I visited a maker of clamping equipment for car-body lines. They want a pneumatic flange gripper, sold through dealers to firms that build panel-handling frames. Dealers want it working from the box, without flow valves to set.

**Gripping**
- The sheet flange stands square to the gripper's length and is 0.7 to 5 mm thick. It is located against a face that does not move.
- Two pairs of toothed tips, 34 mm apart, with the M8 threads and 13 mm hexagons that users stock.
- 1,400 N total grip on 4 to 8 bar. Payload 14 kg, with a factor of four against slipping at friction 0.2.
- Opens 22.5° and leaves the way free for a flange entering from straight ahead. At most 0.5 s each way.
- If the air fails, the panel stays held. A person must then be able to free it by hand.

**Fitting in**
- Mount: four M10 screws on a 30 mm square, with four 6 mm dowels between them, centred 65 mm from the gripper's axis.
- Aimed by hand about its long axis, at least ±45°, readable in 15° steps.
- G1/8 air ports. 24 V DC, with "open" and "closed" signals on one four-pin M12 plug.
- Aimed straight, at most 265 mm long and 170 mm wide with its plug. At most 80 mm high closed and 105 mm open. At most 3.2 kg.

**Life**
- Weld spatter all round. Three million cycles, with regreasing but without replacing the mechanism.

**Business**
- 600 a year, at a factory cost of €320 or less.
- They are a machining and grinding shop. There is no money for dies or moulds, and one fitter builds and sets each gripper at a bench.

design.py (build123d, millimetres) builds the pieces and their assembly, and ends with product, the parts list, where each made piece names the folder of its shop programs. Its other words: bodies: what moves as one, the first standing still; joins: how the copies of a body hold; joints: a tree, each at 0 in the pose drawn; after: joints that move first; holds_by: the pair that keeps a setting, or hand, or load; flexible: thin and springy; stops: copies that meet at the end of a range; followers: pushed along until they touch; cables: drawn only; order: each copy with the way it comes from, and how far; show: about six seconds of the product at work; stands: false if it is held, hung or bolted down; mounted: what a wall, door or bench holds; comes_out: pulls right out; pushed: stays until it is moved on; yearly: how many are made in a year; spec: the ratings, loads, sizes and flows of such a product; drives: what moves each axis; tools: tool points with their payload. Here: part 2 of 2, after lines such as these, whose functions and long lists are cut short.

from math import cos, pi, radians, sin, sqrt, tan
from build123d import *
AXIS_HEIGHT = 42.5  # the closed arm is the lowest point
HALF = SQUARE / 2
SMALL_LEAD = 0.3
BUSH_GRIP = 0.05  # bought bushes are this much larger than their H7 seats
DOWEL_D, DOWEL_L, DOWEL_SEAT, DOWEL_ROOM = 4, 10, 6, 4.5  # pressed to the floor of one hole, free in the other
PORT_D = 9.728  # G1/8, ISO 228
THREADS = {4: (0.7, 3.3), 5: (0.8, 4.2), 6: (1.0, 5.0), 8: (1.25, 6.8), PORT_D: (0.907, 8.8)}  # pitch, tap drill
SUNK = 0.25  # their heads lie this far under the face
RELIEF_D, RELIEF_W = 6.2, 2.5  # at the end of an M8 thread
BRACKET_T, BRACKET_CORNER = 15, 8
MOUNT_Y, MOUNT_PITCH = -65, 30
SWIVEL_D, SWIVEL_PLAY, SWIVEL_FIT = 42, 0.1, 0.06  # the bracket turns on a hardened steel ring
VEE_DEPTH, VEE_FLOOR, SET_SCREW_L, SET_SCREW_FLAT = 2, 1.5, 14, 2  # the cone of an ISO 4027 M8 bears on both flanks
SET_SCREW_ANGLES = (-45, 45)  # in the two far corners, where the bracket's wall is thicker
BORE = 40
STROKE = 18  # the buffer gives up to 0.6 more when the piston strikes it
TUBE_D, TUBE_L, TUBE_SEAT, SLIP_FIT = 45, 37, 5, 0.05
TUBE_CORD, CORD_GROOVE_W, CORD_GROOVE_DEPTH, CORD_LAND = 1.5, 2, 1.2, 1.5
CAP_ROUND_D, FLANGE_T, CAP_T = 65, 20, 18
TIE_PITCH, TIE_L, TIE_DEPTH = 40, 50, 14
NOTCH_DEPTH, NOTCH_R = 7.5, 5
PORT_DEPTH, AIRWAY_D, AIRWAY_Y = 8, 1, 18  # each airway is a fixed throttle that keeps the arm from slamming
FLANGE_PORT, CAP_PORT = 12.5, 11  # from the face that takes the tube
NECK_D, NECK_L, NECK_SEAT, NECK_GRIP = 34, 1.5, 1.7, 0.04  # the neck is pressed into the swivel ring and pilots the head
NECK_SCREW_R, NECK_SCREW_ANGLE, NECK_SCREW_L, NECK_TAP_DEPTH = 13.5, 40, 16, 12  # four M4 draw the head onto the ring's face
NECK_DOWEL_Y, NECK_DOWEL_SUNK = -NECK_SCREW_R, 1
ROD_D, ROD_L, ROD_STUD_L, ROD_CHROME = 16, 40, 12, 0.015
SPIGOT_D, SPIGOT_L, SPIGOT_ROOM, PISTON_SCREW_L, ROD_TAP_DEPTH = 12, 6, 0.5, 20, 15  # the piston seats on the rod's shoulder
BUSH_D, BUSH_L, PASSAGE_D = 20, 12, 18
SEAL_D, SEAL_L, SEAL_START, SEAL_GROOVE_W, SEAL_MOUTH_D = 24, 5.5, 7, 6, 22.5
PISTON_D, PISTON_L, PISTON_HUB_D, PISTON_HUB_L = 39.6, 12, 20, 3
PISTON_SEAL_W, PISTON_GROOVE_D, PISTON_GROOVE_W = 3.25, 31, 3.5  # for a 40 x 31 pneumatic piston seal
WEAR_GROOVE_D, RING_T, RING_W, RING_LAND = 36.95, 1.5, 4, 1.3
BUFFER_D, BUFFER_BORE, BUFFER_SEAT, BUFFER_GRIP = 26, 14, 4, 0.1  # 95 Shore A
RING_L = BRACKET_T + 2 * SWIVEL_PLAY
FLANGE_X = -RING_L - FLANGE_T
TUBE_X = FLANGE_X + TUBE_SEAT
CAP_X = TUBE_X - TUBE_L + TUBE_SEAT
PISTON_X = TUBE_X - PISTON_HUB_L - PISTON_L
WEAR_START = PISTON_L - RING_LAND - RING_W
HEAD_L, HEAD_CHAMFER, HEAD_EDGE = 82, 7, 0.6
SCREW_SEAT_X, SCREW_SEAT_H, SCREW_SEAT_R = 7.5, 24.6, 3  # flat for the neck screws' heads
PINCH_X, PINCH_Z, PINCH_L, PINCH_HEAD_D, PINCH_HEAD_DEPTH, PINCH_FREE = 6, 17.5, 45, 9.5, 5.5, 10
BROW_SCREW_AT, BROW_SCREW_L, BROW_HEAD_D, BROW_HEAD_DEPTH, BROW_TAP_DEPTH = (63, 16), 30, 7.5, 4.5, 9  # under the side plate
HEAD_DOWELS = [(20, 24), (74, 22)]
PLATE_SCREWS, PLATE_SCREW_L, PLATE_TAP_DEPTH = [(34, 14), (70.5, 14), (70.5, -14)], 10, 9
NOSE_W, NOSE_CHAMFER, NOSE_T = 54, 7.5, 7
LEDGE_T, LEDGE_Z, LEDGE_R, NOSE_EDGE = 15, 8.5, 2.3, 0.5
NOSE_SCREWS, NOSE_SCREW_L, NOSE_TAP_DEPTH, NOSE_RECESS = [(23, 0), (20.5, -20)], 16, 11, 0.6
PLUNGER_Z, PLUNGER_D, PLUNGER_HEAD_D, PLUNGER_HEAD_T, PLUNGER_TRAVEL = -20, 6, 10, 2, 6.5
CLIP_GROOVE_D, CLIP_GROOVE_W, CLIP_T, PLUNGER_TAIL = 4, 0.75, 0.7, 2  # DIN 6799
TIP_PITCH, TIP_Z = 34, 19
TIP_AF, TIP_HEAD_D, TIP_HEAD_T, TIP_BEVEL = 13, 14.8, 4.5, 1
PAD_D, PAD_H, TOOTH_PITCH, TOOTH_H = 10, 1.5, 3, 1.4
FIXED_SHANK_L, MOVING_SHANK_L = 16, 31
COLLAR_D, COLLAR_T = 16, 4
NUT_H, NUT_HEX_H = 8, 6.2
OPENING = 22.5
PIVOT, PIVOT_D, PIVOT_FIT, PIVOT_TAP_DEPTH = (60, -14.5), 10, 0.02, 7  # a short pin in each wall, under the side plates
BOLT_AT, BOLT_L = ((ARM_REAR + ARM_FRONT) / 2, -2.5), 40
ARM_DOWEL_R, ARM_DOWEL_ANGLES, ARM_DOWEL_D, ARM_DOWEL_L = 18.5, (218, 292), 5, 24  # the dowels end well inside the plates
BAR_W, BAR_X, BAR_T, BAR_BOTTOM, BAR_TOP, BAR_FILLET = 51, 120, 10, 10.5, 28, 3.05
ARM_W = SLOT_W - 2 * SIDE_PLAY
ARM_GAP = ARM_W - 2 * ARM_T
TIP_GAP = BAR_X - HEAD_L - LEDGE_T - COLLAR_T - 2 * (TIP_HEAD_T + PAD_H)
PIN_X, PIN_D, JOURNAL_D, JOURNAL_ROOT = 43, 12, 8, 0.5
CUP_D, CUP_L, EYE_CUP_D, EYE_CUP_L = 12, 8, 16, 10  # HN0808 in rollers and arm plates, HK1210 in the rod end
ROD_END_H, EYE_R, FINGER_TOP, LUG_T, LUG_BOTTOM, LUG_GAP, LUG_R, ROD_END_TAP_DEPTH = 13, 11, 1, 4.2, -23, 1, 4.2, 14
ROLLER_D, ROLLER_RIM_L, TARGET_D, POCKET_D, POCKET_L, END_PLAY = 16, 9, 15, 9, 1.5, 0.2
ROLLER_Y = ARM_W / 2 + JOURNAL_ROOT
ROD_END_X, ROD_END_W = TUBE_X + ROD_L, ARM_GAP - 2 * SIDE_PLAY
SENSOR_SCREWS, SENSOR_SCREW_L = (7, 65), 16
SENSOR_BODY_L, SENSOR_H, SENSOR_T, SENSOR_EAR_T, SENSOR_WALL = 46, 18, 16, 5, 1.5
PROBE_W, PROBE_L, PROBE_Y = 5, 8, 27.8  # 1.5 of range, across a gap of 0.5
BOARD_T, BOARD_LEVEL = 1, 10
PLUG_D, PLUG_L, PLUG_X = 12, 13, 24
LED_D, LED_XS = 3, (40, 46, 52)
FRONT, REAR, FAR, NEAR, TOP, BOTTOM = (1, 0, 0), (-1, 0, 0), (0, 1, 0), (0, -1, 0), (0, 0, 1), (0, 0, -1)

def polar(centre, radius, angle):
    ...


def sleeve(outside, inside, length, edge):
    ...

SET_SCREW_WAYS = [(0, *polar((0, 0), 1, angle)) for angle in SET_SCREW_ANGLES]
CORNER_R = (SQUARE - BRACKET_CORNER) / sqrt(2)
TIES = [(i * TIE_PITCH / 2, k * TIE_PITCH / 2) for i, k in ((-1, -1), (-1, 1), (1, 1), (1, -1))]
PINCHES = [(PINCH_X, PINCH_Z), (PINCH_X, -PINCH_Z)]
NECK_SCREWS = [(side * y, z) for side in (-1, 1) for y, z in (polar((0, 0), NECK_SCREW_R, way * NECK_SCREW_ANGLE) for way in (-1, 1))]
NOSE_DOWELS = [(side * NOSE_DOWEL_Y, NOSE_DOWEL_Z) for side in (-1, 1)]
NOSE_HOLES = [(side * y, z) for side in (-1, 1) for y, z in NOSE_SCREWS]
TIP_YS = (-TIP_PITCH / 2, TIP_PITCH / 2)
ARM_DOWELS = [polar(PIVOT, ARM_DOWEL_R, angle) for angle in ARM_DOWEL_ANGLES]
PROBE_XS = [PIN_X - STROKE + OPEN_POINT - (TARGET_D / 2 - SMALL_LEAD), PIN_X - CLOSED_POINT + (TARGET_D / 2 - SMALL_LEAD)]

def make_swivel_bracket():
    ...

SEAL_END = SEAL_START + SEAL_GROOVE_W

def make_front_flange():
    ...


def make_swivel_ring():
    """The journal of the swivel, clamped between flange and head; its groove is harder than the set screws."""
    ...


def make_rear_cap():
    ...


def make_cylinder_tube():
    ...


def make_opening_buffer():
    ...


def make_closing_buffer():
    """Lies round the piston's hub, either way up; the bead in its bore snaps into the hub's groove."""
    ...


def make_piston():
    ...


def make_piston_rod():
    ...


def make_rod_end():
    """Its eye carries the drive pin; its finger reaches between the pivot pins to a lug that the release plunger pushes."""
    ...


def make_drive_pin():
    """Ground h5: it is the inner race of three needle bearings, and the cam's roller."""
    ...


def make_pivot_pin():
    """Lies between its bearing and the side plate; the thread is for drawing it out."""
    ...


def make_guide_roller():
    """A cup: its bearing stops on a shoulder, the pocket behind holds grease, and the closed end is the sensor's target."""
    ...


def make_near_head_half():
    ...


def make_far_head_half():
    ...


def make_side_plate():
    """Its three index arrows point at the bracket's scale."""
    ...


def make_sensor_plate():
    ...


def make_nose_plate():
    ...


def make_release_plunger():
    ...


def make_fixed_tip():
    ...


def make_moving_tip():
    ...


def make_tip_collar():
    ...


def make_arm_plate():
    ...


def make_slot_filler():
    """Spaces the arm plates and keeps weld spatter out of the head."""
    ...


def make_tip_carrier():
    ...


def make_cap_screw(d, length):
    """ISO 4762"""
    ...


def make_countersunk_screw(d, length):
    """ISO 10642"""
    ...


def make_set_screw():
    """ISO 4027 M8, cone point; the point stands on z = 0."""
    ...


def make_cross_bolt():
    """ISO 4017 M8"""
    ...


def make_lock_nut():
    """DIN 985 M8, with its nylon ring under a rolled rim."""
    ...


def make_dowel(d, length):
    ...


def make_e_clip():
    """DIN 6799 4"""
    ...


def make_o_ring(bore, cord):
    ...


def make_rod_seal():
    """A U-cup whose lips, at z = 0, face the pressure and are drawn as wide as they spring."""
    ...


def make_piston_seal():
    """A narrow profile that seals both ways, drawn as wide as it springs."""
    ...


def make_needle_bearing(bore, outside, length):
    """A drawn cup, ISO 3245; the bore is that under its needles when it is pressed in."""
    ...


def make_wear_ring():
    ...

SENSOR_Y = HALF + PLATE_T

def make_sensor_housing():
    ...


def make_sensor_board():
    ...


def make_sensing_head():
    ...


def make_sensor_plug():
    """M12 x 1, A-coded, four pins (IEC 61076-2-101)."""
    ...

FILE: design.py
def make_sensor_led():
    with BuildPart() as part:
        Cylinder(LED_D / 2, SENSOR_T - BOARD_LEVEL - BOARD_T + 1, align=(Align.CENTER, Align.CENTER, Align.MIN))
        fillet(part.edges().group_by(Axis.Z)[-1], 1)
    return part.part


def at(x=0, y=0, z=0):
    """A point of the gripper, in the room."""
    return [x, y, z + AXIS_HEIGHT]


def place(x=0, y=0, z=0, way=TOP):
    """A place on the gripper, with the piece's Z looking that way."""
    turn = {TOP: (0, 0, 0), BOTTOM: (180, 0, 0), FRONT: (0, 90, 0), REAR: (0, -90, 0), NEAR: (90, 0, 0), FAR: (-90, 0, 0)}[way]
    return Location(at(x, y, z), turn)


if __name__ == "__main__":
    tube_ring, roller, pivot_pin = make_o_ring(TUBE_D, TUBE_CORD), make_guide_roller(), make_pivot_pin()
    arm_plate, lock_nut, dowel = make_arm_plate(), make_lock_nut(), make_dowel(DOWEL_D, DOWEL_L)
    fixed_tip, moving_tip, collar = make_fixed_tip(), make_moving_tip(), make_tip_collar()
    plate_screw, needle_bearing = make_countersunk_screw(4, PLATE_SCREW_L), make_needle_bearing(JOURNAL_D, CUP_D, CUP_L)
    cord_middle, ledge = CORD_LAND + CORD_GROOVE_W / 2, HEAD_L + LEDGE_T
    set_radius = (SWIVEL_D - SWIVEL_FIT + SET_SCREW_FLAT - VEE_FLOOR) / 2 - VEE_DEPTH
    sides = ((-1, NEAR, FAR), (1, FAR, NEAR))  # sign of y, outward, inward
    assembly = Compound(children=[
        place(-SWIVEL_PLAY) * make_swivel_bracket(),  # Swivel bracket-1
        *[Location(at(-RING_L / 2, *polar((0, 0), set_radius, a)), (a - 90, 0, 0)) * make_set_screw() for a in SET_SCREW_ANGLES],  # Swivel set screw
        place(FLANGE_X, way=FRONT) * make_front_flange(),  # Front flange-1
        place(-RING_L, way=FRONT) * make_swivel_ring(),  # Swivel ring-1
        place(NECK_L - DOWEL_SEAT - NECK_DOWEL_SUNK, NECK_DOWEL_Y, way=FRONT) * dowel,  # Neck dowel-1
        *[place(SCREW_SEAT_X, y, z, FRONT) * make_cap_screw(4, NECK_SCREW_L) for y, z in NECK_SCREWS],  # Neck screw
        place(FLANGE_X + SEAL_END, way=FRONT) * sleeve(BUSH_D + BUSH_GRIP, ROD_D, BUSH_L, SMALL_LEAD),  # Rod bush-1
        place(FLANGE_X + SEAL_END - SEAL_L, way=FRONT) * make_rod_seal(),  # Rod seal-1
        *[place(x, way=FRONT) * tube_ring for x in (FLANGE_X + cord_middle, CAP_X - cord_middle)],  # Tube O-ring
        place(TUBE_X, way=REAR) * make_cylinder_tube(),  # Cylinder tube-1
        place(CAP_X, way=REAR) * make_rear_cap(),  # Rear cap-1
        place(CAP_X - TUBE_SEAT - BUFFER_SEAT, way=FRONT) * make_opening_buffer(),  # Opening buffer-1
        *[place(CAP_X - CAP_T + NOTCH_DEPTH, y, z, REAR) * make_cap_screw(5, TIE_L) for y, z in TIES],  # Tie screw
        place(PISTON_X, way=FRONT) * make_piston(),  # Piston-1
        place(PISTON_X + PISTON_L, way=FRONT) * make_closing_buffer(),  # Closing buffer-1
        place(PISTON_X + WEAR_START + 0.05, way=FRONT) * make_wear_ring(),  # Wear ring-1
        place(PISTON_X + RING_LAND + PISTON_GROOVE_W / 2, way=FRONT) * make_piston_seal(),  # Piston seal-1
        place(PISTON_X, way=REAR) * make_cap_screw(6, PISTON_SCREW_L),  # Piston screw-1
        place(TUBE_X, way=FRONT) * make_piston_rod(),  # Piston rod-1
        place(TUBE_X - SPIGOT_L / 2, way=FRONT) * make_o_ring(SPIGOT_D - 2 * TUBE_CORD, TUBE_CORD),  # Rod O-ring-1
        place() * make_rod_end(),  # Rod end-1
        place(PIN_X, ROD_END_W / 2, way=NEAR) * make_needle_bearing(PIN_D, EYE_CUP_D, EYE_CUP_L),  # Eye bearing-1
        place(PIN_X, way=FAR) * make_drive_pin(),  # Drive pin-1
        *[place(PIN_X, s * ROLLER_Y, way=out) * roller for s, out, _ in sides],  # Guide roller
        *[place(PIN_X, s * ROLLER_Y, way=out) * needle_bearing for s, out, _ in sides],  # Roller bearing
        place() * make_near_head_half(),  # Near head half-1
        place() * make_far_head_half(),  # Far head half-1
        *[place(x, -DOWEL_SEAT, z, FAR) * dowel for x, z in HEAD_DOWELS],  # Head dowel
        *[place(x, PINCH_HEAD_DEPTH - HALF, z, NEAR) * make_cap_screw(5, PINCH_L) for x, z in PINCHES],  # Pinch screw
        place(BROW_SCREW_AT[0], BROW_HEAD_DEPTH - HALF, BROW_SCREW_AT[1], NEAR) * make_cap_screw(4, BROW_SCREW_L),  # Brow screw-1
        *[place(PIVOT[0], s * (HALF - END_PLAY), PIVOT[1], inward) * pivot_pin for s, _, inward in sides],  # Pivot pin
        place(0, -HALF, way=NEAR) * make_side_plate(),  # Side plate-1
        place(0, HALF, way=FAR) * make_sensor_plate(),  # Sensor plate-1
        *[place(x, s * (SENSOR_Y - SUNK), -s * z, out) * plate_screw for s, out, _ in sides for x, z in PLATE_SCREWS],  # Plate screw
        place(0, SENSOR_Y, way=FAR) * make_sensor_housing(),  # Sensor housing-1
        place(0, SENSOR_Y, way=FAR) * make_sensor_board(),  # Sensor board-1
        *[place(x, PROBE_Y, way=FAR) * make_sensing_head() for x in PROBE_XS],  # Sensing head
        place(PLUG_X, SENSOR_Y + BOARD_LEVEL + BOARD_T, way=FAR) * make_sensor_plug(),  # Sensor plug-1
        *[place(x, SENSOR_Y + BOARD_LEVEL + BOARD_T, way=FAR) * make_sensor_led() for x in LED_XS],  # Sensor LED
        *[place(x, SENSOR_Y + SENSOR_EAR_T, way=FAR) * make_cap_screw(4, SENSOR_SCREW_L) for x in SENSOR_SCREWS],  # Sensor screw
        place(HEAD_L) * make_nose_plate(),  # Nose plate-1
        *[place(HEAD_L - DOWEL_SEAT, y, z, FRONT) * dowel for y, z in NOSE_DOWELS],  # Nose dowel
        *[place(HEAD_L + NOSE_T - NOSE_RECESS - SUNK, y, z, FRONT) * make_countersunk_screw(4, NOSE_SCREW_L) for y, z in NOSE_HOLES],  # Nose screw
        place(HEAD_L, 0, PLUNGER_Z, FRONT) * make_release_plunger(),  # Release plunger-1
        place(HEAD_L - CLIP_T, 0, PLUNGER_Z, FRONT) * make_e_clip(),  # Plunger clip-1
        *[place(ledge, y, TIP_Z, FRONT) * collar for y in TIP_YS],  # Tip collar
        *[place(ledge + COLLAR_T, y, TIP_Z, REAR) * fixed_tip for y in TIP_YS],  # Fixed tip
        *[place(0, y, way=NEAR) * arm_plate for y in (-ARM_GAP / 2, ARM_W / 2)],  # Arm plate
        *[place(PIVOT[0], s * ARM_W / 2, PIVOT[1], inward) * needle_bearing for s, _, inward in sides],  # Pivot bearing
        place(0, ARM_GAP / 2, way=NEAR) * make_slot_filler(),  # Slot filler-1
        *[place(x, -ARM_DOWEL_L / 2, z, FAR) * make_dowel(ARM_DOWEL_D, ARM_DOWEL_L) for x, z in ARM_DOWELS],  # Arm dowel
        place() * make_tip_carrier(),  # Tip carrier-1
        place(BOLT_AT[0], ARM_W / 2, BOLT_AT[1], FAR) * make_cross_bolt(),  # Cross bolt-1
        place(BOLT_AT[0], -ARM_W / 2, BOLT_AT[1], NEAR) * lock_nut,  # Cross nut-1
        *[place(BAR_X, y, TIP_Z, FRONT) * moving_tip for y in TIP_YS],  # Moving tip
        *[place(BAR_X + BAR_T, y, TIP_Z, FRONT) * Rot(0, 0, 30) * lock_nut for y in TIP_YS],  # Tip nut
    ])


def copies(name, count, first=1):
    return [f"{name}-{n}" for n in range(first, first + count)]


def made(name, material, finish, **more):
    return {name: {"folder": name.lower().replace(" ", "_"), "material": material, "finish": finish, **more}}


def thread(male, d, start, end):
    return {"threads": [{"male": male, "d": d, "pitch": THREADS[d][0], "from": start, "to": end}]}


def put(names, way, travel=60):
    return {"put": [names] if isinstance(names, str) else names, "from": way, "travel": travel}


# 42CrMo4 is bought quenched and tempered
ALUMINIUM, C45, ALLOY, CASE_STEEL, TOOL_STEEL = "aluminium 6061-T6", "steel C45", "alloy steel 42CrMo4", "case-hardening steel 16MnCr5", "tool steel O1"
BEARING_STEEL = "bearing steel 100Cr6"
NICKEL, BLACK_ANODISED = "#8f8a78 nickel", "#1d1e22 anodised"
BLACKENED, GREY_OXIDE = "#4d4c4a blackened steel", "#6b6863 blackened steel"
CARTRIDGE = "inductive sensor cartridge, two positions, 10-30 V DC, 2 x PNP NO 100 mA, M12 plug"
SENSOR_PARTS = ["Sensor housing-1", "Sensor board-1", *copies("Sensing head", 2), "Sensor plug-1", *copies("Sensor LED", 3)]
LOCK_NUT = {"bought": "DIN 985 M8 nylon-insert lock nut", "material": "steel", "finish": "zinc steel", **thread(False, 8, [0, 0, 0], [0, 0, NUT_HEX_H])}
NEEDLE_BEARING = {"bought": "HN0808 full-complement drawn-cup needle roller bearing 8 x 12 x 8, greased", "material": "bearing steel 100Cr6", "finish": "steel", "grams": 3}
DOWEL = {"bought": f"ISO2338 {DOWEL_D}x{DOWEL_L}"}
GRIP_FORCE, RATED_BAR, MOST_BAR = 1400, 6, 8
THRUST_PER_BAR = pi * BORE**2 / 40
TIP_TURNS = 360 * TIP_GAP / THREADS[8][0]
NUT_TURNS = 360 * (MOVING_SHANK_L - BAR_T) / THREADS[8][0]
TIP_SETTING = 4 * 360  # leaves 2 mm, for a sheet of 2.2 to 2.6
SIDES = list(zip((1, 2), ("near", "far"), TIP_YS))

product = {
    "name": "Pneumatic flange gripper, 40 mm bore, 22.5 degrees",
    "yearly": 600,
    "pieces": {
        **made("Swivel bracket", ALUMINIUM, BLACK_ANODISED,
               threads=[thread(False, 8, *[[-BRACKET_T / 2, *polar((0, 0), r, a)] for r in (CORNER_R, SWIVEL_D / 2)])["threads"][0] for a in SET_SCREW_ANGLES]),
        **made("Front flange", ALUMINIUM, "aluminium", **thread(False, PORT_D, [0, HALF, FLANGE_PORT], [0, HALF - PORT_DEPTH, FLANGE_PORT])),
        **made("Swivel ring", ALLOY, "steel"),
        **made("Cylinder tube", ALUMINIUM, "aluminium"),
        **made("Rear cap", ALUMINIUM, "aluminium", **thread(False, PORT_D, [0, HALF, CAP_PORT], [0, HALF - PORT_DEPTH, CAP_PORT])),
        **made("Opening buffer", "TPU", "#c8872a plastic"),
        **made("Piston", ALUMINIUM, "aluminium"),
        **made("Piston rod", C45, "chrome", **thread(True, 8, [0, 0, ROD_L + RELIEF_W], [0, 0, ROD_L + ROD_STUD_L])),
        **made("Rod end", ALLOY, "blackened steel", **thread(False, 8, [ROD_END_X, 0, 0], [ROD_END_X + ROD_END_TAP_DEPTH, 0, 0])),
        **made("Drive pin", BEARING_STEEL, "steel"),
        **made("Guide roller", BEARING_STEEL, "steel"),
        **made("Pivot pin", CASE_STEEL, "steel"),
        **made("Near head half", C45, NICKEL),
        **made("Far head half", C45, NICKEL),
        **made("Side plate", ALUMINIUM, BLACK_ANODISED),
        **made("Sensor plate", ALUMINIUM, BLACK_ANODISED),
        **made("Nose plate", C45, BLACKENED, threads=[thread(False, 8, [LEDGE_T, y, TIP_Z], [0, y, TIP_Z])["threads"][0] for y in (0, *TIP_YS)]),
        **made("Release plunger", C45, BLACKENED),
        **made("Tip collar", C45, BLACKENED),
        **made("Fixed tip", TOOL_STEEL, BLACKENED, **thread(True, 8, [0, 0, RELIEF_W], [0, 0, FIXED_SHANK_L])),
        **made("Moving tip", TOOL_STEEL, GREY_OXIDE, **thread(True, 8, [0, 0, RELIEF_W], [0, 0, MOVING_SHANK_L])),
        **made("Arm plate", ALLOY, NICKEL),
        **made("Slot filler", C45, NICKEL),
        **made("Tip carrier", ALLOY, BLACKENED, threads=[thread(False, 8, [BAR_X, y, TIP_Z], [BAR_X + BAR_T, y, TIP_Z])["threads"][0] for y in TIP_YS]),
        **made("Closing buffer", "TPU", "#c8872a plastic"),
        "Swivel set screw": {"bought": f"ISO 4027 M8x{SET_SCREW_L} cone-point set screw", "material": "steel", "finish": "blackened steel",
                             **thread(True, 8, [0, 0, (8 - SET_SCREW_FLAT) / 2], [0, 0, SET_SCREW_L])},
        "Tie screw": {"bought": f"ISO4762 M5x{TIE_L}", "finish": BLACKENED},
        "Piston screw": {"bought": f"ISO4762 M6x{PISTON_SCREW_L}"},
        "Pinch screw": {"bought": f"ISO4762 M5x{PINCH_L}", "finish": BLACKENED},
        "Sensor screw": {"bought": f"ISO4762 M4x{SENSOR_SCREW_L}", "finish": BLACKENED},
        "Neck screw": {"bought": f"ISO4762 M4x{NECK_SCREW_L}"},
        "Brow screw": {"bought": f"ISO4762 M4x{BROW_SCREW_L}"},
        "Plate screw": {"bought": f"ISO10642 M4x{PLATE_SCREW_L}", "finish": GREY_OXIDE},
        "Nose screw": {"bought": f"ISO10642 M4x{NOSE_SCREW_L}", "finish": BLACKENED},
        "Cross bolt": {"bought": f"ISO4017 M8x{BOLT_L}", "finish": GREY_OXIDE},
        "Cross nut": LOCK_NUT,
        "Tip nut": LOCK_NUT,
        "Plunger clip": {"bought": "DIN6799 4"},
        "Head dowel": DOWEL,
        "Neck dowel": DOWEL,
        "Nose dowel": DOWEL,
        "Arm dowel": {"bought": f"ISO2338 {ARM_DOWEL_D}x{ARM_DOWEL_L}"},
        "Roller bearing": NEEDLE_BEARING,
        "Pivot bearing": NEEDLE_BEARING,
        "Eye bearing": {"bought": "HK1210 drawn-cup needle roller bearing 12 x 16 x 10, greased", "material": BEARING_STEEL, "finish": "steel", "grams": 4.6},
        "Rod bush": {"bought": "ISO 2795 sintered bronze bush 16 x 20 x 12", "material": "sintered bronze", "finish": "bronze"},
        "Rod seal": {"bought": "pneumatic rod lip seal 16 x 24 x 5.5, polyurethane", "material": "TPU", "finish": "#2f7d57 rubber"},
        "Wear ring": {"bought": "split piston wear ring 40 x 37 x 4", "material": "acetal (POM)", "finish": "white plastic", "flexible": True},
        "Piston seal": {"bought": "double-acting pneumatic piston seal 40 x 31 x 3.25, low friction", "material": "rubber NBR", "finish": "black rubber"},
        "Tube O-ring": {"bought": "ORING 45x1.5", "material": "rubber NBR"},
        "Rod O-ring": {"bought": "ORING 9x1.5", "material": "rubber NBR"},
        "Sensor housing": {"bought": CARTRIDGE, "material": "PBT-GF30", "finish": "black plastic", "grams": 22},
        "Sensor board": {"bought": CARTRIDGE, "material": "FR4", "finish": "green plastic", "grams": 3},
        "Sensing head": {"bought": CARTRIDGE, "material": "PBT-GF30", "finish": "#e0b020 plastic", "grams": 1.5},
        "Sensor plug": {"bought": CARTRIDGE, "material": "brass C360", "finish": "nickel", "grams": 9},
        "Sensor LED": {"bought": CARTRIDGE, "material": "PC", "finish": "#f0a020 plastic", "grams": 0.1},
    },
    "bodies": {
        "bracket": ["Swivel bracket-1", *copies("Swivel set screw", 2)],
        "head": ["Front flange-1", "Swivel ring-1", "Neck dowel-1", *copies("Neck screw", 4), "Rod bush-1", "Rod seal-1", *copies("Tube O-ring", 2),
                 "Cylinder tube-1", "Rear cap-1", "Opening buffer-1", *copies("Tie screw", 4), "Near head half-1", "Far head half-1",
                 *copies("Head dowel", 2), *copies("Pinch screw", 2), "Brow screw-1", *copies("Pivot pin", 2), "Side plate-1", "Sensor plate-1",
                 *copies("Plate screw", 6), *SENSOR_PARTS, *copies("Sensor screw", 2), "Nose plate-1", *copies("Nose dowel", 2),
                 *copies("Nose screw", 4), *copies("Tip collar", 2), *copies("Fixed tip", 2)],
        "piston": ["Piston-1", "Closing buffer-1", "Wear ring-1", "Piston seal-1", "Piston screw-1", "Piston rod-1", "Rod O-ring-1", "Rod end-1", "Eye bearing-1"],
        "drive pin": ["Drive pin-1"],
        **{f"{side} roller": [f"Guide roller-{n}", f"Roller bearing-{n}"] for n, side, _ in SIDES},
        "arm": [*copies("Arm plate", 2), *copies("Pivot bearing", 2), "Slot filler-1", *copies("Arm dowel", 2), "Tip carrier-1", "Cross bolt-1", "Cross nut-1"],
        "plunger": ["Release plunger-1", "Plunger clip-1"],
        **{f"{side} tip": [f"Moving tip-{n}"] for n, side, _ in SIDES},
        **{f"{side} nut": [f"Tip nut-{n}"] for n, side, _ in SIDES},
    },
    # Every thread without a lock nut has thread locker. Tightening, in N m: neck and brow screws (12.9) 4, tie screws 5, pinch screws 7,
    # piston screw and rod 8, fixed tips 10, swivel set screws 15. The neck screws press the ring's faces with 20 kN: they open at 180 N m.
    # Bearings, cam slots and tracks are packed with lithium EP2 grease, and are greased again by taking off the side plates.
    "joins": [
        # The rod bush is pressed in after the swivel ring, on a mandrel that sizes its bore last, to 16 H7
        ["Rod bush-1", "Front flange-1", "press"],
        ["Swivel ring-1", "Front flange-1", "press"],
        ["Neck dowel-1", "Front flange-1", "press"],
        ["Opening buffer-1", "Rear cap-1", "snap"],
        ["Closing buffer-1", "Piston-1", "snap"],
        *[[name, "Near head half-1", "press"] for name in copies("Head dowel", 2)],
        *[[f"Nose dowel-{n}", f"{side.capitalize()} head half-1", "press"] for n, side, _ in SIDES],
        # Eye and pivot bearings are pressed flush with one face by a shouldered mandrel
        ["Eye bearing-1", "Rod end-1", "press"],
        *[[f"Pivot bearing-{n}", f"Arm plate-{n}", "press"] for n in (1, 2)],
        *[[f"Roller bearing-{n}", f"Guide roller-{n}", "press"] for n in (1, 2)],
        *[[name, "Slot filler-1", "press"] for name in copies("Arm dowel", 2)],
    ],
    "joints": [
        {"name": "swivel", "type": "hinge", "on": "bracket", "moves": "head", "at": at(), "axis": FRONT, "holds_by": ["Swivel set screw-1", "Swivel ring-1"]},
        {"name": "piston", "type": "slide", "on": "head", "moves": "piston", "at": at(TUBE_X), "axis": FRONT, "range": [-STROKE, 0]},
        {"name": "arm", "type": "hinge", "on": "head", "moves": "arm", "at": at(PIVOT[0], 0, PIVOT[1]), "axis": FAR, "range": [0, OPENING]},
        {"name": "drive pin", "type": "hinge", "on": "piston", "moves": "drive pin", "at": at(PIN_X), "axis": FAR},
        *[{"name": f"{side} roller", "type": "hinge", "on": "drive pin", "moves": f"{side} roller", "at": at(PIN_X, s * (ROLLER_Y + CUP_L / 2)), "axis": FAR}
          for s, side in ((-1, "near"), (1, "far"))],
        {"name": "release", "type": "slide", "on": "head", "moves": "plunger", "at": at(HEAD_L, 0, PLUNGER_Z), "axis": REAR,
         "range": [0, PLUNGER_TRAVEL], "after": {"piston": -PLUNGER_TRAVEL}, "holds_by": "hand"},
        *[{"name": f"{side} tip", "type": "screw", "on": "arm", "moves": f"{side} tip", "at": at(BAR_X, y, TIP_Z), "axis": REAR, "pitch": THREADS[8][0],
           "range": [0, TIP_TURNS], "after": {f"{side} nut": TIP_TURNS}, "holds_by": [f"Tip nut-{n}", "Tip carrier-1"]} for n, side, y in SIDES],
        *[{"name": f"{side} nut", "type": "screw", "on": f"{side} tip", "moves": f"{side} nut", "at": at(BAR_X, y, TIP_Z), "axis": FRONT,
           "pitch": THREADS[8][0], "range": [0, NUT_TURNS], "comes_out": True} for _, side, y in SIDES],
    ],
    "followers": [{"joint": "arm", "between": ["Arm plate-1", "Drive pin-1"], "pushed": True}],
    "stops": [
        {"joint": "piston", "at": 0, "between": ["Closing buffer-1", "Front flange-1"]},
        {"joint": "piston", "at": -STROKE, "between": ["Piston-1", "Opening buffer-1"]},
        {"joint": "release", "at": 0, "between": ["Plunger clip-1", "Nose plate-1"]},
        {"joint": "release", "at": PLUNGER_TRAVEL, "between": ["Release plunger-1", "Nose plate-1"]},
    ],
    # The forces are those of closing; opening has the rod's area less, 633 N at 6 bar
    "drives": [{"joint": "piston", "by": ["Cylinder tube-1", "Piston-1"], "rated": round(RATED_BAR * THRUST_PER_BAR),
                "peak": round(MOST_BAR * THRUST_PER_BAR), "speed": 80}],
    "tools": [{"on": "Tip carrier-1", "at": at(BAR_X - TIP_HEAD_T - PAD_H, 0, TIP_Z), "payload_kg": 14}],
    # Air: 4 to 8 bar from the cell's two-position 5/2 valve; the rear cap's G1/8 port closes the arm, the flange's opens it.
    # The valve keeps its state on an emergency stop, and the cam's land, past centre, keeps the sheet at 0 bar.
    # Electric: one rail, 24 V DC (10 to 30 V), 0.25 A, from the cell's controller to pins 1 (+) and 3 (0 V) of the M12 plug.
    # Each sensing head has a two-core lead to the cartridge's board, whose PNP outputs (100 mA) are pin 2 (open) and pin 4 (closed).
    "cables": [{"d": 1.2, "finish": "grey rubber", "through": [["head", at(x + way * PROBE_W / 2, PROBE_Y + PROBE_L - 2), [way, 0, 0]],
                                                              ["head", at(x + way * (PROBE_W / 2 + 7), SENSOR_Y + BOARD_LEVEL), FAR]]}
               for x, way in zip(PROBE_XS, (1, -1))],
    "order": [
        {"put": ["Swivel bracket-1"]},
        {"group": "flange", "steps": [{"put": ["Front flange-1"]}, put("Swivel ring-1", FRONT, 20), put("Rod bush-1", REAR, 30), put("Neck dowel-1", FRONT, 10),
                                      put("Rod seal-1", REAR, 20), put("Tube O-ring-1", REAR, 10)]},
        put("@flange", REAR, 25),
        *[put(screw, way, 20) for screw, way in zip(copies("Swivel set screw", 2), SET_SCREW_WAYS)],
        # The head is closed empty, and bolted on through its open nose
        {"group": "head", "steps": [{"put": ["Near head half-1"]}, put(copies("Head dowel", 2), FAR, 10), put("Far head half-1", FAR, 10),
                                    put([*copies("Pinch screw", 2), "Brow screw-1"], NEAR), put(copies("Nose dowel", 2), FRONT, 10)]},
        put("@head", FRONT, 10),
        put(copies("Neck screw", 4), FRONT, 95),
        # The arm slides in between the cheeks, and is pinned from both sides
        {"group": "filler", "steps": [{"put": ["Slot filler-1"]}, put(copies("Arm dowel", 2), FAR, 25)]},
        {"group": "far plate", "steps": [{"put": ["Arm plate-2"]}, put("Pivot bearing-2", FAR, 12)]},
        {"group": "arm", "steps": [{"put": ["Arm plate-1"]}, put("Pivot bearing-1", NEAR, 12), put("@filler", FAR, 12), put("@far plate", FAR, 12)]},
        put("@arm", FRONT, 80),
        put("Pivot pin-1", NEAR, 25),
        put("Pivot pin-2", FAR, 25),
        # The arm plates clock the rod end while the rod is screwed into it, by a key in the piston screw
        {"group": "rod end", "steps": [{"put": ["Rod end-1"]}, put("Eye bearing-1", FAR, 15)]},
        put("@rod end", FRONT, 140),
        {"group": "piston", "steps": [{"put": ["Piston rod-1"]}, put("Rod O-ring-1", REAR, 10), put("Piston-1", REAR, 15), put("Piston screw-1", REAR, 25),
                                      put("Closing buffer-1", FRONT, 60), put("Wear ring-1", FRONT, 65), put("Piston seal-1", REAR, 15)]},
        put("@piston", REAR),
        # With the piston home and the arm shut, the eye is in line with both slots
        put("Drive pin-1", FAR, 55),
        *[{"group": f"{side} roller", "steps": [{"put": [f"Guide roller-{n}"]}, put(f"Roller bearing-{n}", way, 10)]} for (n, side, _), way in zip(SIDES, (FAR, NEAR))],
        put("@near roller", NEAR, 15),
        put("Side plate-1", NEAR, 10),
        put(copies("Plate screw", 3), NEAR, 15),
        put("@far roller", FAR, 15),
        put("Sensor plate-1", FAR, 10),
        put(copies("Plate screw", 3, first=4), FAR, 15),
        put(SENSOR_PARTS, FAR, 10),
        put(copies("Sensor screw", 2), FAR, 20),
        put("Cylinder tube-1", REAR, 30),
        {"group": "cap", "steps": [{"put": ["Rear cap-1"]}, put("Opening buffer-1", FRONT, 15), put("Tube O-ring-2", FRONT, 10)]},
        put("@cap", REAR, 15),
        put(copies("Tie screw", 4), REAR),
        {"group": "nose", "steps": [{"put": ["Nose plate-1"]}, put("Release plunger-1", FRONT, 20), put("Plunger clip-1", TOP, 12),
                                    put(copies("Tip collar", 2), FRONT, 10), put(copies("Fixed tip", 2), FRONT, 20)]},
        {"put": ["@nose"], "path": [[6, 0, 0], [0, 0, 60]]},
        put(copies("Nose screw", 4), FRONT, 20),
        {"group": "carrier", "steps": [{"put": ["Tip carrier-1"]}, put(copies("Moving tip", 2), REAR, 35), put(copies("Tip nut", 2), FRONT, 25)]},
        put("@carrier", TOP, 45),
        put("Cross bolt-1", FAR, 45),
        put("Cross nut-1", NEAR, 15),
    ],
    "show": [
        {"move": {"piston": -STROKE}, "seconds": 0.8},
        {"move": {"near nut": TIP_SETTING, "far nut": TIP_SETTING, "near tip": TIP_SETTING, "far tip": TIP_SETTING}, "seconds": 0.8},
        {"move": {"piston": 0}, "seconds": 0.8},
        {"move": {"swivel": -45}, "seconds": 1},
        {"move": {"piston": -STROKE}, "seconds": 0.8},
        {"move": {"piston": 0}, "seconds": 0.8},
        {"move": {"swivel": 0}, "seconds": 1},
    ],
    "stands": False,
    "mounted": ["Swivel bracket-1"],

    "spec": {
        "grams": 2700,
        "volts": 24,
        "mates": [["Front flange-1", "G1/8"], ["Rear cap-1", "G1/8"], ["Swivel bracket-1", f"holes {MOUNT_PITCH}"]],
        # As on a toggle, the tips' setting gives the grip. With the piston home and the arm pressed open, they are set to the sheet
        # less 0.6 for 1400 N, or less 0.25 for 600 N. With the teeth's drag, 1400 N load the drive pin with 3500 N and need 2.5 bar on the ramp.
        # The full grip acts over the last degree only
        "work": [{"drive": "piston", "by": "fluid", "out": "arm", "travel": OPENING, "newtons": GRIP_FORCE * (TIP_Z - PIVOT[1]), "rated": round(MOST_BAR * THRUST_PER_BAR)}],
        "flows": [
            {"of": "air", "bar": MOST_BAR, "in": at(CAP_X - CAP_PORT, HALF - 2), "out": at(CAP_X - TUBE_SEAT + 3, AIRWAY_Y), "bore": AIRWAY_D},
            {"of": "air", "bar": MOST_BAR, "in": at(FLANGE_X + FLANGE_PORT, HALF - 2), "out": at(TUBE_X - 3, AIRWAY_Y), "open": {"piston": -STROKE}, "bore": AIRWAY_D},
        ],
        "loads": [
            *[{"on": f"Moving tip-{n}", "newtons": GRIP_FORCE / 2, "way": FRONT, "at": at(BAR_X - TIP_HEAD_T - PAD_H, y, TIP_Z)} for n, _, y in SIDES],
            *[{"on": f"Fixed tip-{n}", "newtons": GRIP_FORCE / 2, "way": REAR, "at": at(BAR_X - TIP_HEAD_T - PAD_H - TIP_GAP, y, TIP_Z)} for n, _, y in SIDES],
            {"in": "Cylinder tube-1", "bar": MOST_BAR},
        ],
    },
}
